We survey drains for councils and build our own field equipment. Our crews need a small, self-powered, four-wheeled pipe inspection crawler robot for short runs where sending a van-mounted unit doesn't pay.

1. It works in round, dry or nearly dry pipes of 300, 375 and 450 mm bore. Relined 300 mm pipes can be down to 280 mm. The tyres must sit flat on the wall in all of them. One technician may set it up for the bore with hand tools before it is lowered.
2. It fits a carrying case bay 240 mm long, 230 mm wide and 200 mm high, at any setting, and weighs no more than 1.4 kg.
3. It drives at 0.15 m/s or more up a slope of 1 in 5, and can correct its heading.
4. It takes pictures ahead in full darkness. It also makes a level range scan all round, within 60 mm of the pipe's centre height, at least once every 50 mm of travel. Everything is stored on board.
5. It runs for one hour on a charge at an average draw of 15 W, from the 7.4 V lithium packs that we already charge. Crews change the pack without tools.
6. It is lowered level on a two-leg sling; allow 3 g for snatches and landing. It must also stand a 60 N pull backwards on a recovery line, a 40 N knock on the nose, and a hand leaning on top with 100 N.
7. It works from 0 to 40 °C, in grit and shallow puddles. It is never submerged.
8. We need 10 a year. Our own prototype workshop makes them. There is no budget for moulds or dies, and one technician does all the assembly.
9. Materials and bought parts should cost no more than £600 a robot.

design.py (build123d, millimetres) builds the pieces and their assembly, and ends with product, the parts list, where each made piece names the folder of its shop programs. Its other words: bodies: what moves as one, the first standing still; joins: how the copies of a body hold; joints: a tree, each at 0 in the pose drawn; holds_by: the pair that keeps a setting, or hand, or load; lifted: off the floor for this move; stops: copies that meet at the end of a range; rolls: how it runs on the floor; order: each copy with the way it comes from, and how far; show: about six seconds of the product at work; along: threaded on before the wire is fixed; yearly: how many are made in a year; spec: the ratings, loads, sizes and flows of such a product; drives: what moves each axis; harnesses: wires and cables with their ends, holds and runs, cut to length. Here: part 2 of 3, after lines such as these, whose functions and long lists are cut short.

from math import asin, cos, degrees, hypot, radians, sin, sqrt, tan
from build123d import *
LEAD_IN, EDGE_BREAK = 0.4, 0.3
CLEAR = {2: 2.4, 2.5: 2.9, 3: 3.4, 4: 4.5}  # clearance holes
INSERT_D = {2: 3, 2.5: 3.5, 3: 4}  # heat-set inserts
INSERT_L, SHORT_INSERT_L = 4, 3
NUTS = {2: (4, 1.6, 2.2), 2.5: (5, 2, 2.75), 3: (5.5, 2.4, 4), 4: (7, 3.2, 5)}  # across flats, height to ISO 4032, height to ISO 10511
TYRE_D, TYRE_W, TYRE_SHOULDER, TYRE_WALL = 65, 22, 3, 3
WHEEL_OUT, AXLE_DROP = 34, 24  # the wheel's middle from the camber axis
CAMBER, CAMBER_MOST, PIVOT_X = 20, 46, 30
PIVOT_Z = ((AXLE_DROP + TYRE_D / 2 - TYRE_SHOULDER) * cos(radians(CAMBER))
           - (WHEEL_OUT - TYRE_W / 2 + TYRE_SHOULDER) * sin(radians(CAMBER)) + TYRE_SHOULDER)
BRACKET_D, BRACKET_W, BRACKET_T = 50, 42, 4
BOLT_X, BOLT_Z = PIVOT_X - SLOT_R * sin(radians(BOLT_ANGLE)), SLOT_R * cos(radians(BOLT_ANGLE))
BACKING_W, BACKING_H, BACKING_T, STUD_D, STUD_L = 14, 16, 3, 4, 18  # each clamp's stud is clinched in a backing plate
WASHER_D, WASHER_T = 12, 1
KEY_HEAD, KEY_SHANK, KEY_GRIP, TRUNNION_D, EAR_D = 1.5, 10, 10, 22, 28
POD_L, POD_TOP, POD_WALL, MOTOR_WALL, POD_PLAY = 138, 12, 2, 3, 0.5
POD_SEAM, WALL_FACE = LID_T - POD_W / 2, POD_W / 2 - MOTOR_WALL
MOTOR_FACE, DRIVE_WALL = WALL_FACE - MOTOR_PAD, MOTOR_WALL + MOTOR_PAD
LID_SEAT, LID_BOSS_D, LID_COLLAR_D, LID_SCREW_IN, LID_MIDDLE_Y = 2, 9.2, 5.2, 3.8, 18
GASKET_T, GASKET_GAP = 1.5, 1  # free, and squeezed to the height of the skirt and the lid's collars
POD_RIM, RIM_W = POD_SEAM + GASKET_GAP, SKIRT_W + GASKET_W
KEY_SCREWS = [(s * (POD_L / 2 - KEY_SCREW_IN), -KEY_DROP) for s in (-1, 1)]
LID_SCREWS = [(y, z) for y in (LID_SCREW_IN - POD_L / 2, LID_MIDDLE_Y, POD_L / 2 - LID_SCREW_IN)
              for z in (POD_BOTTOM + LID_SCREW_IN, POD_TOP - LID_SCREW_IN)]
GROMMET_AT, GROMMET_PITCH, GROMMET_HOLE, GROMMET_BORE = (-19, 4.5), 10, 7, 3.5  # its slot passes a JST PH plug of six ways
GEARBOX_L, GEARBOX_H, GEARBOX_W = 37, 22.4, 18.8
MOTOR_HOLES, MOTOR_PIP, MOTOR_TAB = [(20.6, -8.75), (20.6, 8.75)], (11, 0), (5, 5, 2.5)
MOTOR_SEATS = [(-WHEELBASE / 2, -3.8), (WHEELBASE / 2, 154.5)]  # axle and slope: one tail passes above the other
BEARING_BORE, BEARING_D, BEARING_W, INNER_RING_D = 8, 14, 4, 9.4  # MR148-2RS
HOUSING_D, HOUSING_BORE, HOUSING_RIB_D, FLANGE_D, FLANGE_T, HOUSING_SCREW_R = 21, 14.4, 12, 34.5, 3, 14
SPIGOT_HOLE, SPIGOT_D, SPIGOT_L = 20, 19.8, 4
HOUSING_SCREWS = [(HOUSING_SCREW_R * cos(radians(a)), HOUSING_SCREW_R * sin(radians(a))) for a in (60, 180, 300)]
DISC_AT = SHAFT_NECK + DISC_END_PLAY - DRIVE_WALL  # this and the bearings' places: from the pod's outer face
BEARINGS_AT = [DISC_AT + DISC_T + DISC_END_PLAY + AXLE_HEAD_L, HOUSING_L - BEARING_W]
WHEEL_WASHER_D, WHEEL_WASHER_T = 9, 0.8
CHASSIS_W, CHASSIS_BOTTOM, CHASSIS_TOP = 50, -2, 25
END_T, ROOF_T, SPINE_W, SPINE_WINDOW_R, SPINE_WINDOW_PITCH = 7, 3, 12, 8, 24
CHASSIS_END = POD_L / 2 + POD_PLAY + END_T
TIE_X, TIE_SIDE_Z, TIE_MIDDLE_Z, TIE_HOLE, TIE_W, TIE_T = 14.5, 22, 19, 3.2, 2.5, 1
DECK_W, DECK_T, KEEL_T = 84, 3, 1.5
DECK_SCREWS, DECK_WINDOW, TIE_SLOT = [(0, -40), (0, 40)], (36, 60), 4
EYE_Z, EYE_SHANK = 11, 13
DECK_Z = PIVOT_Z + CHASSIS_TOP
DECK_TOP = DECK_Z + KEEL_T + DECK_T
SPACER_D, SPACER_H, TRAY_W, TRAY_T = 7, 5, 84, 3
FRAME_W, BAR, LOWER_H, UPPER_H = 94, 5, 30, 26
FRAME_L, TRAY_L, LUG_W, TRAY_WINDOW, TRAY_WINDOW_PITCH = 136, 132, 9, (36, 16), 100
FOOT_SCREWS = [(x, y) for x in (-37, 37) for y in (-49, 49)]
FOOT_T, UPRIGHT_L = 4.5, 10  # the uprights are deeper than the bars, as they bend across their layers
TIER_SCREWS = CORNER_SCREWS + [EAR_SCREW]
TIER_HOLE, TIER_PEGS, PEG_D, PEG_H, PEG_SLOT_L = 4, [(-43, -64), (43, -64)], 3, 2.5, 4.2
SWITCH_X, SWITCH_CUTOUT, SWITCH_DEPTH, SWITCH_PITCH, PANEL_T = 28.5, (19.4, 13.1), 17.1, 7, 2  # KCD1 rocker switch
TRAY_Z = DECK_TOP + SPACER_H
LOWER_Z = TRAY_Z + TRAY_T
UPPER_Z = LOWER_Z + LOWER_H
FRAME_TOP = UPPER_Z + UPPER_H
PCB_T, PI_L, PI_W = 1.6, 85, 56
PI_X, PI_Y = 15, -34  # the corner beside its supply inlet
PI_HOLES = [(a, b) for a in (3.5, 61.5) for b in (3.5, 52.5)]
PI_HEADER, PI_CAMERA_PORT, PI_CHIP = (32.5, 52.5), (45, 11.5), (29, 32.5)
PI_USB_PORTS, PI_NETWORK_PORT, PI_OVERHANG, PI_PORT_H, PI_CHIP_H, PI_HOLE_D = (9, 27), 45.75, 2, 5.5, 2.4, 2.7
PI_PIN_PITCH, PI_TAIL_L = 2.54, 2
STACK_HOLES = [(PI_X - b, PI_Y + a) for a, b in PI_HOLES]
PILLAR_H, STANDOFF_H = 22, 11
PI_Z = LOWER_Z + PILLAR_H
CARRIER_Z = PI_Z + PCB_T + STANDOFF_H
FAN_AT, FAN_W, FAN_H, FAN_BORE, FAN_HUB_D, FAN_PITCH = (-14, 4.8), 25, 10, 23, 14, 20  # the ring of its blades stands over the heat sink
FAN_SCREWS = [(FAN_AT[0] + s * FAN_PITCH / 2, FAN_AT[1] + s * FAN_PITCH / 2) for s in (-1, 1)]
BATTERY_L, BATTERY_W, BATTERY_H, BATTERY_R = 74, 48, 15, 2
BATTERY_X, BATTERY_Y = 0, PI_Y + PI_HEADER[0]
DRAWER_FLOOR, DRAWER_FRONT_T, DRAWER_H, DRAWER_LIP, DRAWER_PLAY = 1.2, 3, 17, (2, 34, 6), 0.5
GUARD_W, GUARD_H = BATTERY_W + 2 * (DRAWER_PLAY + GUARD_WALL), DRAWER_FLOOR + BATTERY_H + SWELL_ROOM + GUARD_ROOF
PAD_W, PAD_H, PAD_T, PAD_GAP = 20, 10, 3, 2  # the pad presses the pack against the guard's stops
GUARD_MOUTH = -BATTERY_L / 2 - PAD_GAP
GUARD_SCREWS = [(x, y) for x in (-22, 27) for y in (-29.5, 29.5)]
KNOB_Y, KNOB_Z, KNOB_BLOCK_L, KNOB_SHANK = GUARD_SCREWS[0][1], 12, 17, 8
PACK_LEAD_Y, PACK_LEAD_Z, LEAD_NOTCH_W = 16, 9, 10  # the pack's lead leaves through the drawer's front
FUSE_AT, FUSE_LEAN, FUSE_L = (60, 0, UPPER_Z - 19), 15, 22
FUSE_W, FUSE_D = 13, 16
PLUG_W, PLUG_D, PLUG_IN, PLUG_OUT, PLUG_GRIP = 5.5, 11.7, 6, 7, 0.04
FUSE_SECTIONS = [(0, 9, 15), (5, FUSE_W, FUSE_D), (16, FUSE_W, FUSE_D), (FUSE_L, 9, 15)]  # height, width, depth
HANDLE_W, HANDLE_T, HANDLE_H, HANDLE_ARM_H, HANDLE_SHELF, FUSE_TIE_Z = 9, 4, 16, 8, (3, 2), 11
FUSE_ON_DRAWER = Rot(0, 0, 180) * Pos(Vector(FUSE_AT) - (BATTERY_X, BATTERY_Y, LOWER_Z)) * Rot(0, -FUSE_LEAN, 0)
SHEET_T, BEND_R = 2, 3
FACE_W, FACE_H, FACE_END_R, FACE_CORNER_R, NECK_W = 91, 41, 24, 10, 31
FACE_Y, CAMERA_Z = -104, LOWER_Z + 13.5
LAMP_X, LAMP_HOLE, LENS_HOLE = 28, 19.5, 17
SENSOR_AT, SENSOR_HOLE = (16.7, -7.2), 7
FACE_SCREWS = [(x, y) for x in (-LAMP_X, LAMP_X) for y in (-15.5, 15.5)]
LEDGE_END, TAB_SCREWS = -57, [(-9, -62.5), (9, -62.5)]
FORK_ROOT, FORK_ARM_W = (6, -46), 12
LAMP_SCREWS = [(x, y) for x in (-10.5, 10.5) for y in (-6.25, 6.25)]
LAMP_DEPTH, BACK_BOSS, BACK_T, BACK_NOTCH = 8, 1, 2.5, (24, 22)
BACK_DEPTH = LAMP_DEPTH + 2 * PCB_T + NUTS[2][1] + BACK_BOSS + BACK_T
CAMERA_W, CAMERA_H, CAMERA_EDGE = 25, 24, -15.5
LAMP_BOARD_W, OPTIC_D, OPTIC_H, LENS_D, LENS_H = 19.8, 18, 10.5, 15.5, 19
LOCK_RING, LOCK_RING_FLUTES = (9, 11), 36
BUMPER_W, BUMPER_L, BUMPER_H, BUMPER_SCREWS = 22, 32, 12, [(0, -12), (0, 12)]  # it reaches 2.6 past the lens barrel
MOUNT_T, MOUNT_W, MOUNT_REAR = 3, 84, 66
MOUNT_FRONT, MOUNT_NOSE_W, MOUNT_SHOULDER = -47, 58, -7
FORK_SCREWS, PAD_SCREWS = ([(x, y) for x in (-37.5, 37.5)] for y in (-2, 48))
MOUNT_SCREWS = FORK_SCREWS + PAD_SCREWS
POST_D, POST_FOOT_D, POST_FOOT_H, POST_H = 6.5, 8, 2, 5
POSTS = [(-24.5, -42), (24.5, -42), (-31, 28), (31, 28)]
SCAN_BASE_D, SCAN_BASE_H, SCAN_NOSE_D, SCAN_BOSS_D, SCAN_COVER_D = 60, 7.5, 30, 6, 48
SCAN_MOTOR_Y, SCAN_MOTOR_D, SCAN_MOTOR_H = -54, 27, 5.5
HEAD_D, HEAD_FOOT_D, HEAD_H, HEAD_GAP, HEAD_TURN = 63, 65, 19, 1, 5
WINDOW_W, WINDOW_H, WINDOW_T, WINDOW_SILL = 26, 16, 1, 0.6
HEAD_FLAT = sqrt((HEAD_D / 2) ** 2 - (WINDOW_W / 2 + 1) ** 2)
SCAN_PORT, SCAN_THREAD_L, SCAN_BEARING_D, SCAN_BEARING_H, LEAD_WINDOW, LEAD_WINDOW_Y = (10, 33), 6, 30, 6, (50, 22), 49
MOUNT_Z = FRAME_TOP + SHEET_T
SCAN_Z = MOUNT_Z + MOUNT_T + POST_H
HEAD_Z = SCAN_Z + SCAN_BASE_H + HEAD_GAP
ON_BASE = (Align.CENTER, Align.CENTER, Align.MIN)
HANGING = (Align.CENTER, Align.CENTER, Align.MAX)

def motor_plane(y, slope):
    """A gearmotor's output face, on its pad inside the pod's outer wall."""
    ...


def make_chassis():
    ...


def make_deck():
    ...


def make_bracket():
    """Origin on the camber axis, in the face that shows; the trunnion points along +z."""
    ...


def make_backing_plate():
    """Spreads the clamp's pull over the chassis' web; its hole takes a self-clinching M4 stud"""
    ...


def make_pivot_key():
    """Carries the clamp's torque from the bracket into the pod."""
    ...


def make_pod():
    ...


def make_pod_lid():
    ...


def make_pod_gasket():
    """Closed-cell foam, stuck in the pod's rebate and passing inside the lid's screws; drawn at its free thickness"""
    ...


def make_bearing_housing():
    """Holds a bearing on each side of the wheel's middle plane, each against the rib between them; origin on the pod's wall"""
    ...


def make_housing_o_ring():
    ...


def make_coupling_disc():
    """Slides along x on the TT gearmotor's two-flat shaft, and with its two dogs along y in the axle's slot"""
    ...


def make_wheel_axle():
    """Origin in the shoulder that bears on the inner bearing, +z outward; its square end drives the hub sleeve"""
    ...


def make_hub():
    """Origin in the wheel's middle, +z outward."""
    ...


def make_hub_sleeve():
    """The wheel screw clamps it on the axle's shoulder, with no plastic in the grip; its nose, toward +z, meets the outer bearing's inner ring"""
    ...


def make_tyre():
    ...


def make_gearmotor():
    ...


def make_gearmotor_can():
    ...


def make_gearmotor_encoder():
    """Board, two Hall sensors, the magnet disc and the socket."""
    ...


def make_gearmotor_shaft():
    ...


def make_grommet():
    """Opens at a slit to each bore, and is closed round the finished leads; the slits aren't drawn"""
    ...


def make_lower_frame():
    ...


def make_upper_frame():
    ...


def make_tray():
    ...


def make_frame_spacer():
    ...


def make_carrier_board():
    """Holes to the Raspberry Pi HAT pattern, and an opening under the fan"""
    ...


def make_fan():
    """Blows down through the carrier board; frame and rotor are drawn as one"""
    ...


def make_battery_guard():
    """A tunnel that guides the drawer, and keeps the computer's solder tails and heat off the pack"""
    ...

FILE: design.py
def make_battery_drawer():
    """The pack lies on its floor, and its lip draws the pack out"""
    lip_t, lip_w, lip_h = DRAWER_LIP
    lip_x, face = GUARD_MOUTH + PAD_T + BATTERY_L + DRAWER_PLAY, GUARD_MOUTH - DRAWER_FRONT_T
    with BuildPart() as drawer:
        with BuildSketch() as floor:
            with Locations((GUARD_MOUTH, 0)):
                Rectangle(BATTERY_L, BATTERY_W, align=(Align.MIN, Align.CENTER))
                chamfer(floor.vertices().group_by(Axis.X)[-1], 2)
                Rectangle(lip_x - GUARD_MOUTH, lip_w, align=(Align.MIN, Align.CENTER))
        extrude(amount=DRAWER_FLOOR)
        with Locations((lip_x + lip_t / 2, 0)):
            Box(lip_t, lip_w, lip_h, align=ON_BASE)
        # Front, with a notch that the pack's lead drops into, and an ear for the thumb screw that passes over the frame's sill
        ear, sill = KNOB_Y - LUG_W / 2, BAR + 1
        with BuildSketch(Plane.YZ.offset(face)):
            Polygon((-GUARD_W / 2, 0), (GUARD_W / 2, 0), (GUARD_W / 2, DRAWER_H), (ear, DRAWER_H), (ear, sill), (-GUARD_W / 2, sill), align=None)
            with Locations((KNOB_Y, KNOB_Z)):
                Circle(TIER_HOLE / 2, mode=Mode.SUBTRACT)
            SlotCenterPoint((PACK_LEAD_Y, DRAWER_H), (PACK_LEAD_Y, PACK_LEAD_Z), LEAD_NOTCH_W, mode=Mode.SUBTRACT)
        extrude(amount=DRAWER_FRONT_T)
        # Handle: an arm out of the side window, and a post with a shelf, to which the fuse holder is tied
        foot = FUSE_ON_DRAWER.position
        with Locations((face, foot.Y - FUSE_D / 2, DRAWER_H)):
            Box(face - foot.X, HANDLE_T, HANDLE_ARM_H, align=Align.MAX)
        with Locations(FUSE_ON_DRAWER * Pos(0, FUSE_D / 2, -HANDLE_SHELF[1])):
            Box(HANDLE_W, HANDLE_T, HANDLE_H + HANDLE_SHELF[1], align=(Align.CENTER, Align.MIN, Align.MIN))
            Box(HANDLE_W, *HANDLE_SHELF, align=(Align.CENTER, Align.MAX, Align.MIN))
    return drawer.part


def make_battery_pad():
    with BuildPart() as pad:
        with BuildSketch():
            RectangleRounded(PAD_H, PAD_W, 2)
        extrude(amount=PAD_T)
    return pad.part


def make_battery():
    with BuildPart() as battery:
        Box(BATTERY_L, BATTERY_W, BATTERY_H, align=ON_BASE)
        fillet(battery.edges(), BATTERY_R)
    return battery.part


def make_tie(hole_z):
    """A cable tie through the end plate and over the deck; origin on the deck, above the plate's middle."""
    height = CHASSIS_TOP + KEEL_T + DECK_T - hole_z - sqrt(TIE_HOLE ** 2 - TIE_W ** 2) / 2
    with BuildPart() as tie:
        with BuildSketch(Plane.YZ):
            with Locations((0, -height / 2)):
                RectangleRounded(END_T + 2 * TIE_T, height + 2 * TIE_T, TIE_T)
                Rectangle(END_T, height, mode=Mode.SUBTRACT)
        extrude(amount=TIE_W / 2, both=True)
        with Locations((0, END_T / 2 - 1, 0)):
            Box(4.5, 4.5, 3.3, align=ON_BASE)
    return tie.part


def make_computer():
    with BuildPart() as computer:
        with BuildSketch():
            RectangleRounded(PI_L, PI_W, 3, align=Align.MIN)
            with Locations(*PI_HOLES):
                Circle(PI_HOLE_D / 2, mode=Mode.SUBTRACT)
        extrude(amount=PCB_T)
        # Processor, memory, radio, header, camera and display ports, supply inlet, two video ports, audio jack
        # The header's 40 pins, which stand inside the carrier's socket, are left off
        for at, size in [(PI_CHIP, (15, 15, PI_CHIP_H)), ((45, 32.5), (10, 14.5, 1)), ((12, 42), (10.5, 13, 1.7)),
                         (PI_HEADER, (50.8, 5, 2.4)), (PI_CAMERA_PORT, (3, 22, PI_PORT_H)), ((4, 28), (3, 22, PI_PORT_H)),
                         ((11.2, 2.5), (9, 7.4, 3.2)), ((26, 2.5), (6.5, 7.5, 3)), ((39.5, 2.5), (6.5, 7.5, 3)), ((54, 5), (7, 15, 6))]:
            with Locations((*at, PCB_T)):
                Box(*size, align=ON_BASE)
        # The header's solder tails, and the memory card in its holder
        with Locations(PI_HEADER), GridLocations(PI_PIN_PITCH, PI_PIN_PITCH, 20, 2):
            Box(0.6, 0.6, PI_TAIL_L, align=HANGING)
        with Locations((5, PI_W / 2)):
            Box(15, 11, 1.4, align=HANGING)
    return computer.part


def make_port_shell(length, width, height, mouths):
    """The computer's network jack or a stack of two USB jacks; origin under its mouth"""
    with BuildPart() as shell:
        Box(length, width, height, align=(Align.MAX, Align.CENTER, Align.MIN))
        with BuildSketch(Plane.YZ):
            with Locations((0, height / 2)), GridLocations(0, height / 2, 1, mouths):
                Rectangle(12, height / mouths - 3)
        extrude(amount=-9, mode=Mode.SUBTRACT)
    return shell.part


def make_heat_sink():
    with BuildPart() as sink:
        Box(14, 14, 1.5, align=ON_BASE)
        with GridLocations(0, 2.6, 1, 6):
            Box(14, 1, 5, align=ON_BASE)
    return sink.part


def make_main_switch():
    with BuildPart() as switch:
        Box(21, 15, 2, align=ON_BASE)
        Box(19, 12.7, 11, align=HANGING)
        with BuildSketch(Plane.XZ):
            Polygon((-8.3, 2), (8.3, 2), (8.3, 5), (-8.3, 3), align=None)
        extrude(amount=5, both=True)
        with GridLocations(SWITCH_PITCH, 0, 2, 1):
            Box(0.8, 4.8, SWITCH_DEPTH, align=HANGING)
    return switch.part


def make_fuse_holder():
    """Sleeved body; the pack's lead enters its lower end, and the robot's or the charger's plug the upper one."""
    with BuildPart() as holder:
        for z, width, depth in FUSE_SECTIONS:
            with BuildSketch(Plane.XY.offset(z)):
                RectangleRounded(width, depth, width / 3)
        loft(ruled=True)
        with Locations((0, 0, FUSE_L)):
            Box(PLUG_W - PLUG_GRIP, PLUG_D - PLUG_GRIP, PLUG_IN, align=HANGING, mode=Mode.SUBTRACT)
    return holder.part


def make_battery_plug():
    with BuildPart() as plug:
        Box(PLUG_W + 1, PLUG_D + 1, PLUG_OUT, align=ON_BASE)
        fillet(plug.edges().filter_by(Axis.Z), 2)
        Box(PLUG_W, PLUG_D, PLUG_IN, align=HANGING)
    return plug.part


def make_fuse_tie():
    """Round the fuse holder and the drawer's handle; origin on the holder's axis."""
    with BuildPart() as tie:
        with BuildSketch():
            for grow, mode in ((TIE_T, Mode.ADD), (0, Mode.SUBTRACT)):
                RectangleRounded(FUSE_W + 2 * grow, FUSE_D + 2 * grow, FUSE_W / 3 + grow, mode=mode)
                Rectangle(HANDLE_W + 2 * grow, FUSE_D / 2 + HANDLE_T + grow, align=(Align.CENTER, Align.MIN), mode=mode)
        extrude(amount=TIE_W / 2, both=True)
        with Locations((0, FUSE_D / 2 + HANDLE_T)):
            Box(4.5, 3.3, 4.5, align=(Align.CENTER, Align.MIN, Align.CENTER))
    return tie.part


def make_recovery_eye():
    with BuildPart() as eye:
        Cylinder(2, EYE_SHANK, align=HANGING)
        Cone(5, 3.5, 4, align=ON_BASE)
        with Locations((0, 0, 9.5)):
            Torus(6.5, 1.75, rotation=(0, 90, 0))
    return eye.part


# ---------------------------------------------------------------- camera head

def face_outline():
    with BuildSketch(mode=Mode.PRIVATE) as face:
        SlotOverall(FACE_W, 2 * FACE_END_R)
        Rectangle(FACE_W + 2, FACE_H, mode=Mode.INTERSECT)
        fillet([v for v in face.vertices() if abs(v.Y) > FACE_H / 4], FACE_CORNER_R)
    return face.sketch


def camera_face(neck_top):
    """The face with its openings, and the neck up to neck_top."""
    outline = face_outline()
    with BuildSketch(mode=Mode.PRIVATE) as face:
        add(outline)
        Rectangle(NECK_W, neck_top, align=(Align.CENTER, Align.MIN))
        fillet([v for v in face.vertices() if abs(v.X) < NECK_W / 2 + 1 and abs(v.Y - FACE_H / 2) < 1], 1)
        Circle(LENS_HOLE / 2, mode=Mode.SUBTRACT)
        for side in (-1, 1):
            lamp, sensor = Vector(side * LAMP_X, 0), Vector(SENSOR_AT) * side
            with Locations(lamp):
                Circle(LAMP_HOLE / 2, mode=Mode.SUBTRACT)
            SlotCenterPoint((lamp + sensor) / 2, sensor, SENSOR_HOLE, mode=Mode.SUBTRACT)
        with Locations(*FACE_SCREWS, *BUMPER_SCREWS):
            Circle(CLEAR[2] / 2, mode=Mode.SUBTRACT)
    return face.sketch


TAB_RISE, TAB_START = FRAME_TOP - CAMERA_Z, FACE_Y + SHEET_T + BEND_R


def camera_tab():
    """The tab from above. Its fork takes a knock on the nose to the side bars, and carries the scanner plate's front"""
    root_x, root_y = FORK_ROOT
    with BuildSketch(mode=Mode.PRIVATE) as tab:
        with Locations((0, TAB_START)):
            Rectangle(NECK_W, root_y + FORK_ARM_W - TAB_START, align=(Align.CENTER, Align.MIN))
        for side, screw in zip((-1, 1), FORK_SCREWS):
            SlotCenterPoint((Vector(side * root_x, root_y) + Vector(screw)) / 2, screw, FORK_ARM_W)
        fillet([v for v in tab.vertices() if abs(v.X) < NECK_W / 2 + 1 and v.Y > LEDGE_END], 4)
        with Locations(*TAB_SCREWS, *FORK_SCREWS):
            Circle(CLEAR[3] / 2, mode=Mode.SUBTRACT)
    return tab.sketch


def make_camera_plate():
    """Origin on the camera's axis in the front face; +z forward, +y up."""
    face, tab, outer = camera_face(TAB_RISE - BEND_R), camera_tab(), BEND_R + SHEET_T
    with BuildPart() as plate:
        extrude(face, SHEET_T, dir=(0, 0, -1))
        with BuildSketch(Plane.YZ):
            with Locations((TAB_RISE - BEND_R, -outer)):
                Circle(outer)
                Circle(BEND_R, mode=Mode.SUBTRACT)
                Rectangle(outer, outer, align=Align.MIN, mode=Mode.INTERSECT)
        extrude(amount=NECK_W / 2, both=True)
        with BuildSketch(Plane((0, TAB_RISE, FACE_Y), x_dir=(1, 0, 0), z_dir=(0, 1, 0))):
            add(tab)
        extrude(amount=SHEET_T)
    return plate.part


def make_bumper():
    """Takes a knock on the nose before the lens does; origin on the camera's axis, in the plate's front face."""
    with BuildPart() as bumper:
        with BuildSketch():
            SlotOverall(BUMPER_L, BUMPER_W, rotation=90)
            Circle(LENS_HOLE / 2, mode=Mode.SUBTRACT)
        extrude(amount=BUMPER_H)
        chamfer(bumper.edges().group_by(Axis.Z)[-1], EDGE_BREAK)
        with Locations(*BUMPER_SCREWS):
            Cylinder(INSERT_D[2] / 2, INSERT_L + 2, align=ON_BASE, mode=Mode.SUBTRACT)
    return bumper.part


def make_camera_back():
    """Carries camera and lamps, and insulates them from the plate; origin in its rear face."""
    outline = face_outline()
    with BuildPart() as back:
        with BuildSketch():
            add(outline)
            # Notch for the flat cable and its socket, and a vent behind each lamp
            with Locations((0, -FACE_H / 2)):
                RectangleRounded(*BACK_NOTCH, 2, mode=Mode.SUBTRACT)
            with GridLocations(2 * LAMP_X, 0, 2, 1):
                Circle(8, mode=Mode.SUBTRACT)
        extrude(amount=BACK_T)
        # Pillars and board bosses
        with Locations(*FACE_SCREWS):
            Cylinder(3.25, BACK_DEPTH - SHEET_T, align=ON_BASE)
            with Locations((0, 0, BACK_DEPTH - SHEET_T)):
                Hole(INSERT_D[2] / 2, INSERT_L + 2)
        with Locations(*LAMP_SCREWS):
            Cylinder(2.7, BACK_T + BACK_BOSS, align=ON_BASE)
            Hole(CLEAR[2] / 2)
    return back.part


def make_camera():
    """Origin in the board's front face."""
    with BuildPart() as camera:
        with BuildSketch():
            with Locations((0, CAMERA_EDGE)):
                RectangleRounded(CAMERA_W, CAMERA_H, 1, align=(Align.CENTER, Align.MIN))
            with Locations(*LAMP_SCREWS):
                Circle(1.1, mode=Mode.SUBTRACT)
        extrude(amount=-PCB_T)
        with Locations((0, CAMERA_EDGE, -PCB_T)):
            Box(21, 5.5, 2.5, align=(Align.CENTER, Align.MIN, Align.MAX))
        # M12 holder, lock ring and lens barrel
        r, (low, high) = LENS_D / 2, LOCK_RING
        with BuildSketch(Plane.XZ):
            Polygon((0, 0), (7, 0), (7, low), (r, low), (r, high), (6, high), (6, LENS_H - 5), (r, LENS_H - 5), (r, LENS_H - 0.6),
                    (r - 0.6, LENS_H), (5, LENS_H), (3.5, LENS_H - 2), (0, LENS_H - 2), align=None)
        revolve()
        with Locations((0, 0, low)), PolarLocations(r, LOCK_RING_FLUTES, 180 / LOCK_RING_FLUTES):
            Box(0.7, 0.6, high - low, align=ON_BASE, mode=Mode.SUBTRACT)
    return camera.part


def make_camera_lens():
    with BuildPart() as lens:
        with BuildSketch(Plane.XZ):
            with BuildLine():
                Polyline((0, 1.4), (0, 0), (3.2, 0), (3.2, 0.4))
                TangentArc((0, 1.4), (3.2, 0.4), tangent=(1, 0))
            make_face()
        revolve()
    return lens.part


def make_lamp():
    """Board and the photocell's sleeve; origin on the camera's axis, in the board's front face."""
    with BuildPart() as lamp:
        with BuildSketch():
            with Locations((LAMP_X, 0)):
                Circle(LAMP_BOARD_W / 2)
                Rectangle(LAMP_X - 8, LAMP_BOARD_W, align=(Align.MAX, Align.CENTER))
            with Locations(*LAMP_SCREWS[2:]):
                Circle(1.1, mode=Mode.SUBTRACT)
        extrude(amount=-PCB_T)
        with Locations(SENSOR_AT):
            Cylinder(2.5, LAMP_DEPTH - 1.5, align=ON_BASE)
    return lamp.part


def make_lamp_optic():
    r = OPTIC_D / 2
    with BuildPart() as optic:
        with BuildSketch(Plane.XZ):
            with BuildLine():
                Polyline((0, OPTIC_H - 1), (0, 0), (r, 0), (r, OPTIC_H - 0.4), (r - 0.4, OPTIC_H), (r - 1.4, OPTIC_H), (r - 1.6, OPTIC_H - 0.8),
                         (6, OPTIC_H - 0.8), (5.5, OPTIC_H - 1.4), (3.2, OPTIC_H - 1.4), (2.8, OPTIC_H - 2.6))
                TangentArc((0, OPTIC_H - 1), (2.8, OPTIC_H - 2.6), tangent=(1, 0))
            make_face()
        revolve()
        # Two lugs inside the rim
        with Locations((0, 0, OPTIC_H - 0.2)), PolarLocations(r - 1.6, 2, 90):
            Cylinder(0.9, 1, align=HANGING)
    return optic.part


def make_lamp_photocell():
    with BuildPart() as cell:
        Cylinder(2.5, 1.8, align=ON_BASE)
        fillet(cell.edges().sort_by(Axis.Z)[-1], 0.8)
    return cell.part


# ---------------------------------------------------------------- scanner

def make_scanner_plate():
    half, nose = MOUNT_W / 2, MOUNT_NOSE_W / 2
    with BuildPart() as plate:
        with BuildSketch() as outline:
            Polygon((-nose, MOUNT_FRONT), (nose, MOUNT_FRONT), (half, MOUNT_SHOULDER), (half, MOUNT_REAR),
                    (-half, MOUNT_REAR), (-half, MOUNT_SHOULDER), align=None)
            with Locations((0, SCAN_MOTOR_Y)):
                Circle(SCAN_MOTOR_D / 2 + 3, mode=Mode.SUBTRACT)
            fillet(outline.vertices(), 3)
            with Locations(*POSTS, *MOUNT_SCREWS):
                Circle(CLEAR[3] / 2, mode=Mode.SUBTRACT)
            # Vent under the scanner and way for its lead
            Circle(SCAN_BASE_D / 2 - 8, mode=Mode.SUBTRACT)
            with Locations((0, LEAD_WINDOW_Y)):
                RectangleRounded(*LEAD_WINDOW, 5, mode=Mode.SUBTRACT)
        extrude(amount=MOUNT_T)
    return plate.part


def make_scanner_post():
    with BuildPart() as post:
        with BuildSketch(Plane.XZ):
            Polygon((CLEAR[3] / 2, 0), (POST_FOOT_D / 2, 0), (POST_FOOT_D / 2, POST_FOOT_H),
                    (POST_D / 2, POST_FOOT_H + (POST_FOOT_D - POST_D) / 2), (POST_D / 2, POST_H - EDGE_BREAK),
                    (POST_D / 2 - EDGE_BREAK, POST_H), (CLEAR[3] / 2, POST_H), align=None)
        revolve()
    return post.part


def make_scanner_base():
    """Belt housing with four feet; origin under the head's axis."""
    big, small = SCAN_BASE_D / 2, SCAN_NOSE_D / 2
    lean = asin((big - small) / -SCAN_MOTOR_Y)
    with BuildPart() as base:
        with BuildSketch():
            Circle(big)
            with Locations((0, SCAN_MOTOR_Y)):
                Circle(small)
            flank = [(small * cos(lean), SCAN_MOTOR_Y - small * sin(lean)), (big * cos(lean), -big * sin(lean))]
            Polygon(*flank, *[(-x, y) for x, y in flank[::-1]], align=None)
            for x, y in POSTS:
                SlotCenterPoint((x / 2, y / 2), (x, y), SCAN_BOSS_D - 2)
            with Locations(*POSTS):
                Circle(SCAN_BOSS_D / 2)
            with Locations(SCAN_PORT):
                Rectangle(12, 12, align=(Align.CENTER, Align.MAX))
        extrude(amount=SCAN_BASE_H)
        Cylinder(SCAN_COVER_D / 2, 3.5, align=HANGING)  # board cover
        with Locations((0, SCAN_MOTOR_Y)):
            Cylinder(SCAN_MOTOR_D / 2, SCAN_MOTOR_H, align=HANGING)
        fillet(base.edges().sort_by(Axis.Z)[0], 0.8)
        with Locations(*POSTS):
            with Locations((0, 0, SCAN_BASE_H)):
                Cone(SCAN_BOSS_D / 2 - 0.4, SCAN_BOSS_D / 2 - 1.2, 0.8, align=ON_BASE)  # the feet's caps
            Cylinder(1.5, SCAN_THREAD_L, align=ON_BASE, mode=Mode.SUBTRACT)
        with Locations((0, 0, SCAN_BASE_H)):
            Hole((SCAN_BEARING_D + 0.1) / 2, SCAN_BEARING_H)  # the head's bearing
    return base.part


def make_scanner_head():
    with BuildPart() as head:
        Cone(HEAD_FOOT_D / 2, HEAD_D / 2, HEAD_H, align=ON_BASE)
        with Locations((0, -HEAD_FLAT)):
            Box(HEAD_D, HEAD_D, HEAD_H, align=(Align.CENTER, Align.MAX, Align.MIN), mode=Mode.SUBTRACT)
        fillet(head.edges().group_by(Axis.Z)[-1], 1)
        with BuildSketch(Plane.XZ.offset(HEAD_FLAT)):
            with Locations((0, HEAD_H / 2)):
                RectangleRounded(WINDOW_W, WINDOW_H, 0.5)
        extrude(amount=-WINDOW_T, mode=Mode.SUBTRACT)
        # Rounded sill under the window
        with Locations((0, -HEAD_FLAT, (HEAD_H - WINDOW_H) / 4)):
            Cylinder(WINDOW_SILL, WINDOW_W + 2, rotation=(0, 90, 0))
        Cylinder(SCAN_BEARING_D / 2, HEAD_GAP + SCAN_BEARING_H, align=HANGING)
    return head.part


def make_scanner_window():
    with BuildPart() as window:
        with BuildSketch(Plane.XZ.offset(HEAD_FLAT)):
            with Locations((0, HEAD_H / 2)):
                RectangleRounded(WINDOW_W, WINDOW_H, 0.5)
        extrude(amount=-WINDOW_T)
    return window.part


# ---------------------------------------------------------------- fasteners

def make_pan_screw(d, length, head_d, head_h):
    with BuildPart() as screw:
        Cylinder(head_d / 2, head_h, align=ON_BASE)
        fillet(screw.edges().sort_by(Axis.Z)[-1], 0.55 * head_h)
        with Locations((0, 0, head_h)), PolarLocations(0, 2, 0, 180):
            Box(head_d / 2, d / 4, head_h, mode=Mode.SUBTRACT)
        Cylinder(d / 2, length, align=HANGING)
    return screw.part


def make_button_screw(length):
    """ISO 7380 M3."""
    with BuildPart() as screw:
        with BuildSketch(Plane.XZ):
            with BuildLine():
                Polyline((1.3, 1.65), (0, 1.65), (0, -length), (1.5, -length), (1.5, 0), (2.85, 0), (2.85, 0.25))
                RadiusArc((1.3, 1.65), (2.85, 0.25), 3.2)
            make_face()
        revolve()
        with BuildSketch(Plane.XY.offset(1.65)):
            RegularPolygon(1, 6, major_radius=False)
        extrude(amount=-1.1, mode=Mode.SUBTRACT)
    return screw.part


def make_cap_screw(length):
    """ISO 4762 M3."""
    with BuildPart() as screw:
        Cylinder(2.75, 3, align=ON_BASE)
        Cylinder(1.5, length, align=HANGING)
        with BuildSketch(Plane.XY.offset(3)):
            RegularPolygon(1.25, 6, major_radius=False)
        extrude(amount=-1.6, mode=Mode.SUBTRACT)
    return screw.part


def make_thumb_screw():
    """DIN 464 M3."""
    with BuildPart() as screw:
        Cylinder(1.5, KNOB_SHANK, align=HANGING)
        Cylinder(3, 5, align=ON_BASE)
        with BuildSketch(Plane.XY.offset(5)):
            Circle(6)
            with PolarLocations(6, 24):
                RegularPolygon(0.4, 4, mode=Mode.SUBTRACT)
        extrude(amount=2.5)
    return screw.part


def make_clinch_stud():
    """Its head lies flush in the plate's far face, at z = 0."""
    with BuildPart() as stud:
        Cylinder(STUD_D / 2, STUD_L, align=ON_BASE)
        chamfer(stud.edges().sort_by(Axis.Z)[-1], LEAD_IN)
    return stud.part


def make_hexagon(flats, height, bore=0.0, bore_depth=None, stud=0.0, stud_length=0.0):
    """A nut or a threaded pillar."""
    with BuildPart() as part:
        with BuildSketch():
            RegularPolygon(flats / 2, 6, major_radius=False)
        extrude(amount=height)
        if bore:
            with Locations((0, 0, height)):
                Hole(bore / 2, bore_depth)
        if stud:
            Cylinder(stud / 2, stud_length, align=HANGING)
    return part.part


def make_lock_nut(d):
    """ISO 10511."""
    flats, hexagon_h, height = NUTS[d]
    with BuildPart() as nut:
        Cylinder(0.47 * flats, height, align=ON_BASE)
        fillet(nut.edges().sort_by(Axis.Z)[-1], 0.15 * d)
        with BuildSketch():
            RegularPolygon(flats / 2, 6, major_radius=False)
        extrude(amount=hexagon_h)
        Hole(d / 2)
    return nut.part


def make_ring(bore, outside, height, align=ON_BASE):
    """A washer or a bearing's ring, or hanging from z = 0 an insert."""
    with BuildPart() as ring:
        Cylinder(outside / 2, height, align=align)
        Hole(bore / 2)
    return ring.part


# ---------------------------------------------------------------- places

def spots(points, z):
    return [Pos(x, y, z) for x, y in points]


FLIP = Rot(180, 0, 0)
HALF_TURNS = [Rot(0, 0, 0), Rot(0, 0, 180)]
PODS = [turn * Pos(PIVOT_X, 0, PIVOT_Z) * Rot(0, -CAMBER, 0) for turn in HALF_TURNS]  # left, right
CORNERS = ["left front", "left rear", "right rear", "right front"]  # the order of motors, wheels, brackets and clamps
MOTORS = [pod * motor_plane(*seat).location for pod in PODS for seat in MOTOR_SEATS]
SHAFTS = [pod * motor_plane(y, 0).location for pod in PODS for y, _ in MOTOR_SEATS]
WHEELS = [shaft * Pos(0, 0, WHEEL_OUT - MOTOR_FACE) for shaft in SHAFTS]
HOUSINGS, AXLES = ([at * Pos(0, 0, DRIVE_WALL) for at in places] for places in (MOTORS, SHAFTS))
GROMMET_PLACES = [pod * Plane.YZ.offset(WALL_FACE + MOTOR_WALL / 2).location * Pos(GROMMET_AT) for pod in PODS]
LID_PLACES = [pod * Pos(POD_RIM, y, z) * Rot(0, -90, 0) for pod in PODS for y, z in LID_SCREWS]
KEY_PLACES = [pod * Pos(0, y, z) * Rot(0, 90, 0) for pod in PODS for y, z in KEY_SCREWS]

# The rear brackets and clamps repeat the front ones
BRACKETS = [pod * turn * Pos(0, CHASSIS_END + BRACKET_T, 0) * Rot(90, 0, 0) for pod in PODS for turn in HALF_TURNS[::-1]]
CLAMPS = [turn * Pos(BOLT_X, end * CHASSIS_END, PIVOT_Z + BOLT_Z) * Rot(-90 * end, 0, 0) for turn in HALF_TURNS for end in (-1, 1)]
TIES = [turn * Pos(0, END_T / 2 - CHASSIS_END, DECK_TOP) for turn in HALF_TURNS]
EYE = Pos(0, CHASSIS_END, PIVOT_Z + EYE_Z) * Rot(-90, 0, 0)
BATTERY = Pos(BATTERY_X, BATTERY_Y, LOWER_Z) * Rot(0, 0, 180)
KNOB = BATTERY * Pos(GUARD_MOUTH, KNOB_Y, KNOB_Z) * Rot(0, -90, 0)
COMPUTER = Pos(PI_X, PI_Y, PI_Z) * Rot(0, 0, 90)
SWITCH = Pos(SWITCH_X, FRAME_L / 2, LOWER_Z + LOWER_H / 2) * Rot(-90, 0, 0)
FUSE = BATTERY * FUSE_ON_DRAWER
FACE = Pos(0, FACE_Y, CAMERA_Z) * Rot(90, 0, 0)
CAMERA = FACE * Pos(0, 0, -LAMP_DEPTH - PCB_T)
LAMPS = [FACE * Pos(0, 0, -LAMP_DEPTH) * turn for turn in HALF_TURNS]
HEAD = Pos(0, 0, HEAD_Z) * Rot(0, 0, HEAD_TURN)

if __name__ == "__main__":
    pod, pod_lid, bracket, pivot_key, hub, tyre = make_pod(), make_pod_lid(), make_bracket(), make_pivot_key(), make_hub(), make_tyre()
    gearmotor, can, encoder, shaft = make_gearmotor(), make_gearmotor_can(), make_gearmotor_encoder(), make_gearmotor_shaft()
    grommet, frame_spacer, scanner_post = make_grommet(), make_frame_spacer(), make_scanner_post()
    lamp, optic, photocell = make_lamp(), make_lamp_optic(), make_lamp_photocell()
    side_tie, middle_tie, usb_shell = make_tie(TIE_SIDE_Z), make_tie(TIE_MIDDLE_Z), make_port_shell(17.5, 13.5, 16, 2)
    inserts = {d: make_ring(d, outside, INSERT_L, HANGING) for d, outside in INSERT_D.items()}
    short_insert = make_ring(3, INSERT_D[3], SHORT_INSERT_L, HANGING)
    clamp_bolt, clamp_washer, clamp_nut = make_clinch_stud(), make_ring(4.3, WASHER_D, WASHER_T), make_lock_nut(4)
    motor_screw, wheel_screw, wheel_washer = make_button_screw(22), make_button_screw(8), make_ring(3.2, WHEEL_WASHER_D, WHEEL_WASHER_T)
    gasket, backing_plate, key_screw = make_pod_gasket(), make_backing_plate(), make_cap_screw(14)
    housing, o_ring, disc, axle = make_bearing_housing(), make_housing_o_ring(), make_coupling_disc(), make_wheel_axle()
    inner_ring, outer_ring = make_ring(BEARING_BORE, INNER_RING_D, BEARING_W), make_ring(INNER_RING_D + 0.4, BEARING_D, BEARING_W)
    hub_sleeve, fan_screw, fan_nut = make_hub_sleeve(), make_pan_screw(2.5, 16, 5, 2.1), make_lock_nut(2.5)
    pillar_screw, board_screw = make_pan_screw(2.5, 8, 5, 2.1), make_pan_screw(2.5, 6, 5, 2.1)
    face_screw, lamp_screw = make_pan_screw(2, 6, 4, 1.6), make_pan_screw(2, 12, 4, 1.6)
    lamp_nut, camera_nut = make_hexagon(*NUTS[2][:2], 2), make_lock_nut(2)
    short_screw, frame_screw, post_screw, foot_screw = (make_button_screw(length) for length in (6, 10, 12, 16))
    pillar, standoff = make_hexagon(5, PILLAR_H, 2.5), make_hexagon(5, STANDOFF_H, 2.5, 7, 2.5, 6)

    assembly = Compound(children=[
        Pos(0, 0, PIVOT_Z) * make_chassis(),  # Chassis-1
        Pos(0, 0, DECK_Z) * make_deck(),  # Deck-1
        *[at * inserts[3] for at in spots(DECK_SCREWS, DECK_Z)],  # Chassis insert
        *[at * frame_screw for at in spots(DECK_SCREWS, DECK_TOP)],  # Deck screw
        *[at * Pos(x, 0, 0) * side_tie for at in TIES for x in (-TIE_X, TIE_X)],  # Side tie
        *[at * middle_tie for at in TIES],  # Middle tie
        EYE * make_recovery_eye(),  # Recovery eye-1
        EYE * Pos(0, 0, -END_T) * Rot(0, 0, 30) * FLIP * clamp_nut,  # Eye nut-1

        *[at * bracket for at in BRACKETS],  # Bracket
        *[at * pivot_key for at in BRACKETS],  # Pivot key
        *[at * Pos(0, 0, -END_T) * backing_plate for at in CLAMPS],  # Backing plate
        *[at * Pos(0, 0, -END_T) * clamp_bolt for at in CLAMPS],  # Clamp bolt
        *[at * Pos(0, 0, BRACKET_T) * clamp_washer for at in CLAMPS],  # Clamp washer
        *[at * Pos(0, 0, BRACKET_T + WASHER_T) * clamp_nut for at in CLAMPS],  # Clamp nut

        *[at * pod for at in PODS],  # Pod
        *[at * pod_lid for at in PODS],  # Pod lid
        *[at * inserts[2.5] for at in LID_PLACES],  # Pod insert
        *[at * Pos(0, 0, GASKET_GAP + LID_SEAT) * pillar_screw for at in LID_PLACES],  # Lid screw
        *[at * Plane.YZ.offset(POD_RIM - GASKET_T).location * gasket for at in PODS],  # Pod gasket
        *[at * Pos(0, 0, POD_RIM) * FLIP * short_insert for at in KEY_PLACES],  # Key insert
        *[at * Pos(0, 0, KEY_SHANK / 2) * key_screw for at in KEY_PLACES],  # Key screw
        *[at * housing for at in HOUSINGS],  # Bearing housing
        *[at * Pos(0, 0, -SPIGOT_L / 2) * o_ring for at in HOUSINGS],  # Housing O-ring
        *[at * hole * short_insert for at in HOUSINGS for hole in spots(HOUSING_SCREWS, 0)],  # Housing insert
        *[at * hole * short_screw for at in HOUSINGS for hole in spots(HOUSING_SCREWS, FLANGE_T)],  # Housing screw
        *[at * Pos(0, 0, z) * outer_ring for at in AXLES for z in BEARINGS_AT],  # Wheel bearing outer ring
        *[at * Pos(0, 0, z) * inner_ring for at in AXLES for z in BEARINGS_AT],  # Wheel bearing inner ring
        *[at * Pos(0, 0, BEARINGS_AT[0]) * axle for at in AXLES],  # Wheel axle
        *[at * Pos(0, 0, DISC_AT) * disc for at in AXLES],  # Coupling disc
        *[at * grommet for at in GROMMET_PLACES],  # Grommet
        *[at * gearmotor for at in MOTORS],  # Gearmotor
        *[at * can for at in MOTORS],  # Gearmotor can
        *[at * encoder for at in MOTORS],  # Gearmotor encoder
        *[at * shaft for at in SHAFTS],  # Gearmotor shaft
        *[at * hole * FLIP * short_insert for at in MOTORS for hole in spots(MOTOR_HOLES, 0)],  # Motor insert
        *[at * hole * FLIP * motor_screw for at in MOTORS for hole in spots(MOTOR_HOLES, -GEARBOX_W)],  # Motor screw
        *[at * hub for at in WHEELS],  # Hub
        *[at * Pos(0, 0, TYRE_W / 2) * FLIP * hub_sleeve for at in WHEELS],  # Hub sleeve
        *[at * tyre for at in WHEELS],  # Tyre
        *[at * Pos(0, 0, TYRE_W / 2) * wheel_washer for at in WHEELS],  # Wheel washer
        *[at * Pos(0, 0, TYRE_W / 2 + WHEEL_WASHER_T) * wheel_screw for at in WHEELS],  # Wheel screw

        *[at * short_insert for at in spots(FOOT_SCREWS, DECK_TOP)],  # Deck insert
        *[at * frame_spacer for at in spots(FOOT_SCREWS, DECK_TOP)],  # Frame spacer
        Pos(0, 0, TRAY_Z) * make_tray(),  # Tray-1
        Pos(0, 0, LOWER_Z) * make_lower_frame(),  # Lower frame-1
        *[at * foot_screw for at in spots(FOOT_SCREWS, LOWER_Z + FOOT_T)],  # Tray screw
        Pos(0, 0, UPPER_Z) * make_upper_frame(),  # Upper frame-1
        *[at * inserts[3] for at in spots(TIER_SCREWS, UPPER_Z) + spots(PAD_SCREWS, MOUNT_Z) + spots(FORK_SCREWS + TAB_SCREWS, FRAME_TOP)],  # Frame insert
        *[at * frame_screw for at in spots(TIER_SCREWS, UPPER_Z + BAR) + spots(MOUNT_SCREWS, MOUNT_Z + MOUNT_T)],  # Frame screw

        BATTERY * make_battery_guard(),  # Battery guard-1
        *[at * inserts[3] for at in [BATTERY * spot * FLIP for spot in spots(GUARD_SCREWS, 0)] + [KNOB]],  # Guard insert
        *[BATTERY * at * FLIP * frame_screw for at in spots(GUARD_SCREWS, -TRAY_T)],  # Guard screw
        BATTERY * make_battery_drawer(),  # Battery drawer-1
        BATTERY * Pos(GUARD_MOUTH, 0, DRAWER_FLOOR + BATTERY_H / 2) * Rot(0, 90, 0) * make_battery_pad(),  # Battery pad-1
        BATTERY * Pos(0, 0, DRAWER_FLOOR) * make_battery(),  # Battery-1
        KNOB * Pos(0, 0, DRAWER_FRONT_T) * make_thumb_screw(),  # Thumb screw-1
        SWITCH * make_main_switch(),  # Main switch-1
        FUSE * make_fuse_holder(),  # Fuse holder-1
        FUSE * Pos(0, 0, FUSE_TIE_Z) * make_fuse_tie(),  # Fuse tie-1
        FUSE * Pos(0, 0, FUSE_L) * make_battery_plug(),  # Battery plug-1
        *[at * pillar for at in spots(STACK_HOLES, LOWER_Z)],  # Pillar
        *[at * FLIP * pillar_screw for at in spots(STACK_HOLES, TRAY_Z)],  # Pillar screw
        COMPUTER * make_computer(),  # Computer-1
        *[COMPUTER * Pos(PI_L + PI_OVERHANG, y, PCB_T) * usb_shell for y in PI_USB_PORTS],  # Computer USB shell
        COMPUTER * Pos(PI_L + PI_OVERHANG, PI_NETWORK_PORT, PCB_T) * make_port_shell(21, 16, 13.5, 1),  # Computer network shell-1
        COMPUTER * Pos(*PI_CHIP, PCB_T + PI_CHIP_H) * make_heat_sink(),  # Heat sink-1
        *[at * standoff for at in spots(STACK_HOLES, PI_Z + PCB_T)],  # Standoff
        Pos(0, 0, CARRIER_Z) * make_carrier_board(),  # Carrier board-1
        *[at * board_screw for at in spots(STACK_HOLES, CARRIER_Z + PCB_T)],  # Board screw
        Pos(*FAN_AT, CARRIER_Z + PCB_T) * make_fan(),  # Fan-1
        *[at * FLIP * fan_screw for at in spots(FAN_SCREWS, CARRIER_Z)],  # Fan screw
        *[at * fan_nut for at in spots(FAN_SCREWS, CARRIER_Z + PCB_T + FAN_H)],  # Fan nut

        FACE * make_camera_plate(),  # Camera plate-1
        *[at * short_screw for at in spots(TAB_SCREWS, FRAME_TOP + SHEET_T)],  # Tab screw
        FACE * Pos(0, 0, -BACK_DEPTH) * make_camera_back(),  # Camera back-1
        *[FACE * at * inserts[2] for at in spots(FACE_SCREWS, -SHEET_T)],  # Face insert
        *[FACE * at * face_screw for at in spots(FACE_SCREWS, 0)],  # Face screw
        FACE * make_bumper(),  # Bumper-1
        *[FACE * at * FLIP * inserts[2] for at in spots(BUMPER_SCREWS, 0)],  # Bumper insert
        *[FACE * at * FLIP * face_screw for at in spots(BUMPER_SCREWS, -SHEET_T)],  # Bumper screw
        CAMERA * make_camera(),  # Camera-1
        CAMERA * Pos(0, 0, LENS_H - 2) * make_camera_lens(),  # Camera lens-1
        *[at * lamp for at in LAMPS],  # Lamp
        *[at * Pos(LAMP_X, 0, 0) * optic for at in LAMPS],  # Lamp optic
        *[at * Pos(*SENSOR_AT, LAMP_DEPTH - 1.5) * photocell for at in LAMPS],  # Lamp photocell
        *[FACE * at * lamp_screw for at in spots(LAMP_SCREWS, -LAMP_DEPTH)],  # Lamp screw
        *[CAMERA * at * FLIP * lamp_nut for at in spots(LAMP_SCREWS, -PCB_T)],  # Lamp nut
        *[FACE * at * FLIP * camera_nut for at in spots(LAMP_SCREWS, -BACK_DEPTH)],  # Camera nut

        Pos(0, 0, MOUNT_Z) * make_scanner_plate(),  # Scanner plate-1
        *[at * scanner_post for at in spots(POSTS, MOUNT_Z + MOUNT_T)],  # Scanner post
        *[at * FLIP * post_screw for at in spots(POSTS, MOUNT_Z)],  # Post screw
        Pos(0, 0, SCAN_Z) * make_scanner_base(),  # Scanner base-1
        HEAD * make_scanner_head(),  # Scanner head-1
        HEAD * make_scanner_window(),  # Scanner window-1
    ])


# ---------------------------------------------------------------- product

def copies(name, count, first=1):
    return [f"{name}-{n}" for n in range(first, first + count)]


def point(place, x=0.0, y=0.0, z=0.0):
    return list((place * Pos(x, y, z)).position)


def way(place, x, y, z):
    return list((place * Pos(x, y, z)).position - place.position)


def put(names, side, travel=20):
    return {"put": [names] if isinstance(names, str) else names, "from": side, "travel": travel}


def thread(d, pitch, start, end, male=False):
    return {"male": male, "d": d, "pitch": pitch, "from": start, "to": end}


UP, DOWN, FRONT, REAR, LEFT = [0, 0, 1], [0, 0, -1], [0, -1, 0], [0, 1, 0], [1, 0, 0]
SIDES = ["left", "right"]
CREAM, WHITE, BLACK = "#dcded2 plastic", "#dfe2e8 plastic", "#141416 plastic"
GEARMOTOR = "TT gear motor 6 V 0.8 A stall, 120:1, 80 rpm, 0.2 N m, with Hall encoder, suppression capacitors and JST PH socket"
BEARING = "ball bearing MR148-2RS, 8 x 14 x 4, stainless, rubber seals"
SCANNER = "360 degree laser scanner (lidar) 5 V 0.35 A, 0.08 to 8 m, with motor, belt and encoder"
SBC = "Raspberry Pi 4 B single-board computer 5 V 5 W, with memory card"
CAMERA_MODULE = "night-vision camera module 8 MP 3.3 V, M12 lens 3.15 mm, no infrared filter"
LAMP_MODULE = "infrared lamp module 850 nm 3.3 V 0.7 W, fed through its two screws"

pieces = {
    "Chassis": {"folder": "chassis", "material": "PETG", "finish": CREAM},
    "Deck": {"folder": "deck", "material": "PETG", "finish": CREAM},
    "Bracket": {"folder": "bracket", "material": "PETG", "finish": CREAM},
    "Pivot key": {"folder": "pivot_key", "material": "PETG", "finish": CREAM},
    "Backing plate": {"folder": "backing_plate", "material": "aluminium 5052-H32", "finish": "aluminium"},
    "Pod": {"folder": "pod", "material": "PETG", "finish": CREAM},
    "Pod lid": {"folder": "pod_lid", "material": "PETG", "finish": CREAM},
    "Pod gasket": {"folder": "pod_gasket", "material": "foam", "finish": "#dcded2 foam"},
    "Bearing housing": {"folder": "bearing_housing", "material": "acetal (POM)", "finish": BLACK},
    "Wheel axle": {"folder": "wheel_axle", "material": "aluminium 6061-T6", "finish": "aluminium"},
    "Coupling disc": {"folder": "coupling_disc", "material": "acetal (POM)", "finish": BLACK},
    "Hub": {"folder": "hub", "material": "PETG", "finish": BLACK},
    "Hub sleeve": {"folder": "hub_sleeve", "material": "aluminium 6061-T6", "finish": "aluminium"},
    "Tray": {"folder": "tray", "material": "ABS", "finish": WHITE},
    "Lower frame": {"folder": "lower_frame", "material": "PETG", "finish": WHITE},
    "Upper frame": {"folder": "upper_frame", "material": "PETG", "finish": WHITE},
    "Frame spacer": {"folder": "frame_spacer", "material": "aluminium 6061-T6", "finish": "aluminium"},
    "Camera plate": {"folder": "camera_plate", "material": "aluminium 5052-H32", "finish": "#302c28 anodised aluminium"},
    "Camera back": {"folder": "camera_back", "material": "PETG", "finish": BLACK},
    "Bumper": {"folder": "bumper", "material": "PETG", "finish": BLACK},
    "Scanner plate": {"folder": "scanner_plate", "material": "acetal (POM)", "finish": BLACK},
    "Scanner post": {"folder": "scanner_post", "material": "acetal (POM)", "finish": BLACK},
    "Battery guard": {"folder": "battery_guard", "material": "PETG", "finish": BLACK},
    "Battery drawer": {"folder": "battery_drawer", "material": "PETG", "finish": BLACK},
    "Battery pad": {"folder": "battery_pad", "material": "foam", "finish": "dark grey foam"},
    "Carrier board": {"folder": "carrier_board", "material": "FR4", "finish": "green"},

    "Tyre": {"bought": "model car tyre 65 x 22 for a 52 mm rim", "material": "rubber", "finish": "black rubber", "grams": 17},
    "Gearmotor": {"bought": GEARMOTOR, "material": "ABS", "finish": "#e2c91f plastic", "grams": 13},
    "Gearmotor can": {"bought": GEARMOTOR, "material": "steel", "finish": "zinc steel", "grams": 17},
    "Gearmotor encoder": {"bought": GEARMOTOR, "material": "FR4", "finish": "#1d3a2a plastic", "grams": 4},
    "Gearmotor shaft": {"bought": GEARMOTOR, "material": "acetal (POM)", "finish": "white plastic", "grams": 1},
    "Wheel bearing outer ring": {"bought": BEARING, "material": "stainless steel 420", "finish": "stainless steel", "grams": 1.5},
    "Wheel bearing inner ring": {"bought": BEARING, "material": "stainless steel 420", "finish": "stainless steel", "grams": 0.6},
    "Housing O-ring": {"bought": "ORING 17.5x1.5", "material": "rubber NBR"},
    "Grommet": {"bought": "slit oval rubber grommet, two bores 3.5, for a 17 x 7 slot in a 3 mm wall", "material": "rubber", "finish": "black rubber", "grams": 0.7},
    "Scanner base": {"bought": SCANNER, "material": "ABS", "finish": BLACK, "grams": 85,
                     "threads": [thread(3, 0.5, [x, y, 0], [x, y, SCAN_THREAD_L]) for x, y in POSTS]},
    "Scanner head": {"bought": SCANNER, "material": "ABS", "finish": "#08080a plastic", "grams": 50},
    "Scanner window": {"bought": SCANNER, "material": "PC", "finish": "#6d9422 plastic", "grams": 0.5},
    "Camera": {"bought": CAMERA_MODULE, "material": "FR4", "finish": BLACK, "grams": 9},
    "Camera lens": {"bought": CAMERA_MODULE, "material": "glass", "finish": "#1c2230 glass", "grams": 0.1},
    "Lamp": {"bought": LAMP_MODULE, "material": "FR4", "finish": BLACK, "grams": 2.5},
    "Lamp optic": {"bought": LAMP_MODULE, "material": "acrylic", "finish": "#d5d9d6 plastic", "grams": 2},
    "Lamp photocell": {"bought": LAMP_MODULE, "material": "PC", "finish": "#6e5c58 plastic", "grams": 0.1},
    "Computer": {"bought": SBC, "material": "FR4", "finish": "#1f6b3a plastic", "grams": 30},
    "Computer USB shell": {"bought": SBC, "material": "steel", "finish": "nickel", "grams": 5},
    "Computer network shell": {"bought": SBC, "material": "steel", "finish": "nickel", "grams": 6},
    "Heat sink": {"bought": "self-adhesive heat sink 14 x 14 x 5", "material": "aluminium", "finish": "aluminium", "grams": 1.6},
    "Fan": {"bought": "fan 5 V 0.5 W, 25 x 25 x 10, 1.6 l/s, with lead", "material": "PBT-GF30", "finish": BLACK, "grams": 7},
    "Battery": {"bought": "LiPo battery pack 7.4 V 3 Ah with protection and cell balancing board, 10k thermistor and three-wire lead",
                "finish": "#23262e plastic", "grams": 130},
    "Thumb screw": {"bought": "knurled thumb screw M3 x 8, DIN 464, stainless", "material": "stainless steel 303", "finish": "stainless steel", "grams": 3.7,
                    "threads": [thread(3, 0.5, [0, 0, 0], [0, 0, -KNOB_SHANK], True)]},
    "Main switch": {"bought": "SWITCH rocker", "finish": BLACK},
    "Fuse holder": {"bought": "in-line fuse holder with 5 A fuse and MR30 socket, three poles, sleeved", "finish": BLACK, "grams": 7},
    "Battery plug": {"bought": "MR30 plug, sleeved", "finish": BLACK, "grams": 1.5},
    "Side tie": {"bought": "cable tie 2.5 x 100", "material": "PA6", "finish": BLACK, "grams": 0.2},
    "Middle tie": {"bought": "cable tie 2.5 x 120", "material": "PA6", "finish": BLACK, "grams": 0.2},
    "Fuse tie": {"bought": "cable tie 2.5 x 150", "material": "PA6", "finish": BLACK, "grams": 0.3},
    "Recovery eye": {"bought": "eye bolt M4 x 13, stainless", "material": "stainless steel 304", "finish": "stainless steel", "grams": 6,
                     "threads": [thread(4, 0.7, [0, 0, 0], [0, 0, -EYE_SHANK], True)]},
    "Pillar": {"bought": "hexagon spacer M2.5 x 22, female-female", "material": "brass", "finish": "brass", "grams": 3,
               "threads": [thread(2.5, 0.45, [0, 0, 0], [0, 0, PILLAR_H])]},
    "Standoff": {"bought": "hexagon spacer M2.5 x 11, male-female", "material": "brass", "finish": "brass", "grams": 2,
                 "threads": [thread(2.5, 0.45, [0, 0, STANDOFF_H], [0, 0, STANDOFF_H - 7]), thread(2.5, 0.45, [0, 0, 0], [0, 0, -6], True)]},
    "Clamp washer": {"bought": "wide washer M4, DIN 9021", "material": "steel", "finish": "zinc steel", "grams": 0.8},
    "Wheel washer": {"bought": "wide washer M3, DIN 9021, stainless", "material": "stainless steel 304", "finish": "stainless steel", "grams": 0.35},
    "Clamp bolt": {"bought": "STUD M4x18"},
    "Clamp nut": {"bought": "ISO10511 M4"},
    "Eye nut": {"bought": "ISO10511 M4"},
    # Screws that go into inserts, axles, pillars and the scanner's feet are ordered with a nylon locking patch
    "Lid screw": {"bought": "ISO7045 M2.5x8"},
    "Key screw": {"bought": "ISO4762 M3x14"},
    "Motor screw": {"bought": "ISO7380 M3x22"},
    "Housing screw": {"bought": "ISO7380 M3x6", "material": "stainless steel 304", "finish": "stainless steel"},
    "Wheel screw": {"bought": "ISO7380 M3x8", "material": "stainless steel 304", "finish": "stainless steel"},
    "Guard screw": {"bought": "ISO7380 M3x10"},
    "Fan screw": {"bought": "ISO7045 M2.5x16"},
    "Fan nut": {"bought": "ISO10511 M2.5"},
    "Pillar screw": {"bought": "ISO7045 M2.5x8"},
    "Board screw": {"bought": "ISO7045 M2.5x6"},
    "Face screw": {"bought": "ISO7045 M2x6"},
    "Bumper screw": {"bought": "ISO7045 M2x6"},
    "Lamp screw": {"bought": "ISO7045 M2x12"},
    "Lamp nut": {"bought": "ISO4032 M2"},  # presses the lamp's pads on the camera's, with no printed piece in the grip
    "Camera nut": {"bought": "ISO10511 M2"},
    "Tab screw": {"bought": "ISO7380 M3x6", "finish": "blackened steel"},
    "Deck screw": {"bought": "ISO7380 M3x10", "finish": "blackened steel"},
    "Frame screw": {"bought": "ISO7380 M3x10", "finish": "blackened steel"},
    "Post screw": {"bought": "ISO7380 M3x12"},
    "Tray screw": {"bought": "ISO7380 M3x16"},
    "Chassis insert": {"bought": "INSERT M3x4"},
    "Frame insert": {"bought": "INSERT M3x4"},
    "Key insert": {"bought": "INSERT M3x3"},
    "Motor insert": {"bought": "INSERT M3x3"},
    "Housing insert": {"bought": "INSERT M3x3"},
    "Guard insert": {"bought": "INSERT M3x4"},
    "Deck insert": {"bought": "INSERT M3x3"},
    "Pod insert": {"bought": "INSERT M2.5x4"},
    "Face insert": {"bought": "INSERT M2x4"},
    "Bumper insert": {"bought": "INSERT M2x4"},
}

POD_SET = {"Pod": 1, "Pod lid": 1, "Pod gasket": 1, "Bracket": 2, "Pivot key": 2, "Key insert": 2, "Key screw": 2, "Grommet": 1,
           "Gearmotor": 2, "Gearmotor can": 2, "Gearmotor encoder": 2, "Pod insert": 6, "Lid screw": 6, "Motor screw": 4, "Motor insert": 4,
           "Bearing housing": 2, "Housing O-ring": 2, "Housing insert": 6, "Housing screw": 6, "Wheel bearing outer ring": 4}
WHEEL_SET = ["Hub", "Hub sleeve", "Tyre", "Wheel axle", "Coupling disc", "Gearmotor shaft", "Wheel washer", "Wheel screw"]


def of_pod(k, name):
    return copies(name, POD_SET[name], k * POD_SET[name] + 1)


def pod_steps(k):
    """A pod with its bearings and motors, and its two wheels, built aside."""
    outside, inside, wheels = way(PODS[k], 1, 0, 0), way(PODS[k], -1, 0, 0), (2 * k + 1, 2 * k + 2)
    return [
        *[{"group": f"wheel {n}", "steps": [
            {"put": [f"Hub-{n}"]},
            put(f"Hub sleeve-{n}", outside, 30),
            put(f"Tyre-{n}", outside, 30)]} for n in wheels],
        *[{"group": f"bearing {n}", "steps": [
            {"put": [f"Bearing housing-{n}"]},
            *[put([f"Wheel bearing {ring} ring-{m}" for ring in ("outer", "inner")], side) for m, side in ((2 * n - 1, inside), (2 * n, outside))],
            put(f"Housing O-ring-{n}", inside)]} for n in wheels],
        {"group": f"{SIDES[k]} pod", "steps": [
            {"put": of_pod(k, "Pod")},
            put(of_pod(k, "Pod insert") + of_pod(k, "Key insert") + of_pod(k, "Motor insert"), inside, 30),
            put(of_pod(k, "Housing insert"), outside),
            *[put(f"@bearing {n}", outside) for n in wheels],
            put(of_pod(k, "Housing screw"), outside, 30),
            *[put([f"{name}-{n}" for n in wheels], inside, 60) for name in ("Wheel axle", "Coupling disc")],
            *[put([f"Gearmotor{part}-{n}" for part in ("", " can", " encoder", " shaft")], inside, 45) for n in wheels],
            put(of_pod(k, "Motor screw"), inside, 30),
            put(of_pod(k, "Grommet"), outside),
            put(of_pod(k, "Pod gasket"), inside),
            put(of_pod(k, "Pod lid"), inside),
            put(of_pod(k, "Lid screw"), inside)]}]


order = [
    *pod_steps(0),
    *pod_steps(1),
    *[{"group": f"clamp {n}", "steps": [
        {"put": [f"Backing plate-{n}"]},
        put(f"Clamp bolt-{n}", way(at, 0, 0, -1))]} for n, at in enumerate(CLAMPS, 1)],
    {"group": "guard", "steps": [
        {"put": ["Battery guard-1"]},
        put(copies("Guard insert", 4), DOWN),
        put("Guard insert-5", LEFT)]},
    {"group": "tray", "steps": [
        {"put": ["Tray-1"]},
        put(copies("Pillar screw", 4), DOWN),
        put(copies("Pillar", 4), UP),
        put("@guard", UP, 30),
        put(copies("Guard screw", 4), DOWN)]},
    {"group": "drawer", "steps": [
        {"put": ["Battery drawer-1"]},
        put("Battery pad-1", UP),
        put("Battery-1", UP, 25),
        put("Fuse holder-1", FRONT),
        {"put": ["Fuse tie-1"], "in_place": "tied"}]},
    {"group": "carrier", "steps": [
        {"put": ["Carrier board-1"]},
        put("Fan-1", UP),
        put(copies("Fan screw", 2), DOWN, 30),
        put(copies("Fan nut", 2), UP)]},
    {"group": "lower tier", "steps": [
        {"put": ["Lower frame-1"]},
        put(copies("Frame insert", 4), UP),
        put("Main switch-1", REAR, 25)]},
    {"group": "upper tier", "steps": [
        {"put": ["Upper frame-1"]},
        put(copies("Frame insert", 6, 5), UP)]},
    {"group": "camera with lamps", "steps": [
        {"put": ["Camera-1", "Camera lens-1"]},
        *[put([f"Lamp-{n}", f"Lamp optic-{n}", f"Lamp photocell-{n}"], FRONT, 30) for n in (1, 2)],
        put(copies("Lamp screw", 4), FRONT, 35),
        put(copies("Lamp nut", 4), REAR)]},
    {"group": "face", "steps": [
        {"put": ["Bumper-1"]},
        put(copies("Bumper insert", 2), REAR),
        put("Camera plate-1", REAR),
        put(copies("Bumper screw", 2), REAR)]},
    {"group": "camera head", "steps": [
        {"put": ["Camera back-1"]},
        put(copies("Face insert", 4), FRONT),
        put("@camera with lamps", FRONT, 30),
        put(copies("Camera nut", 4), REAR),
        put("@face", FRONT, 125),
        put(copies("Face screw", 4), FRONT)]},
    {"group": "scanner", "steps": [
        {"put": ["Scanner base-1", "Scanner head-1", "Scanner window-1"]},
        put(copies("Scanner post", 4), DOWN),
        put("Scanner plate-1", DOWN),
        put(copies("Post screw", 4), DOWN)]},

    {"put": ["Chassis-1"]},
    put(copies("Chassis insert", 2), UP),
    put("Eye nut-1", DOWN, 30),
    put("Recovery eye-1", REAR),
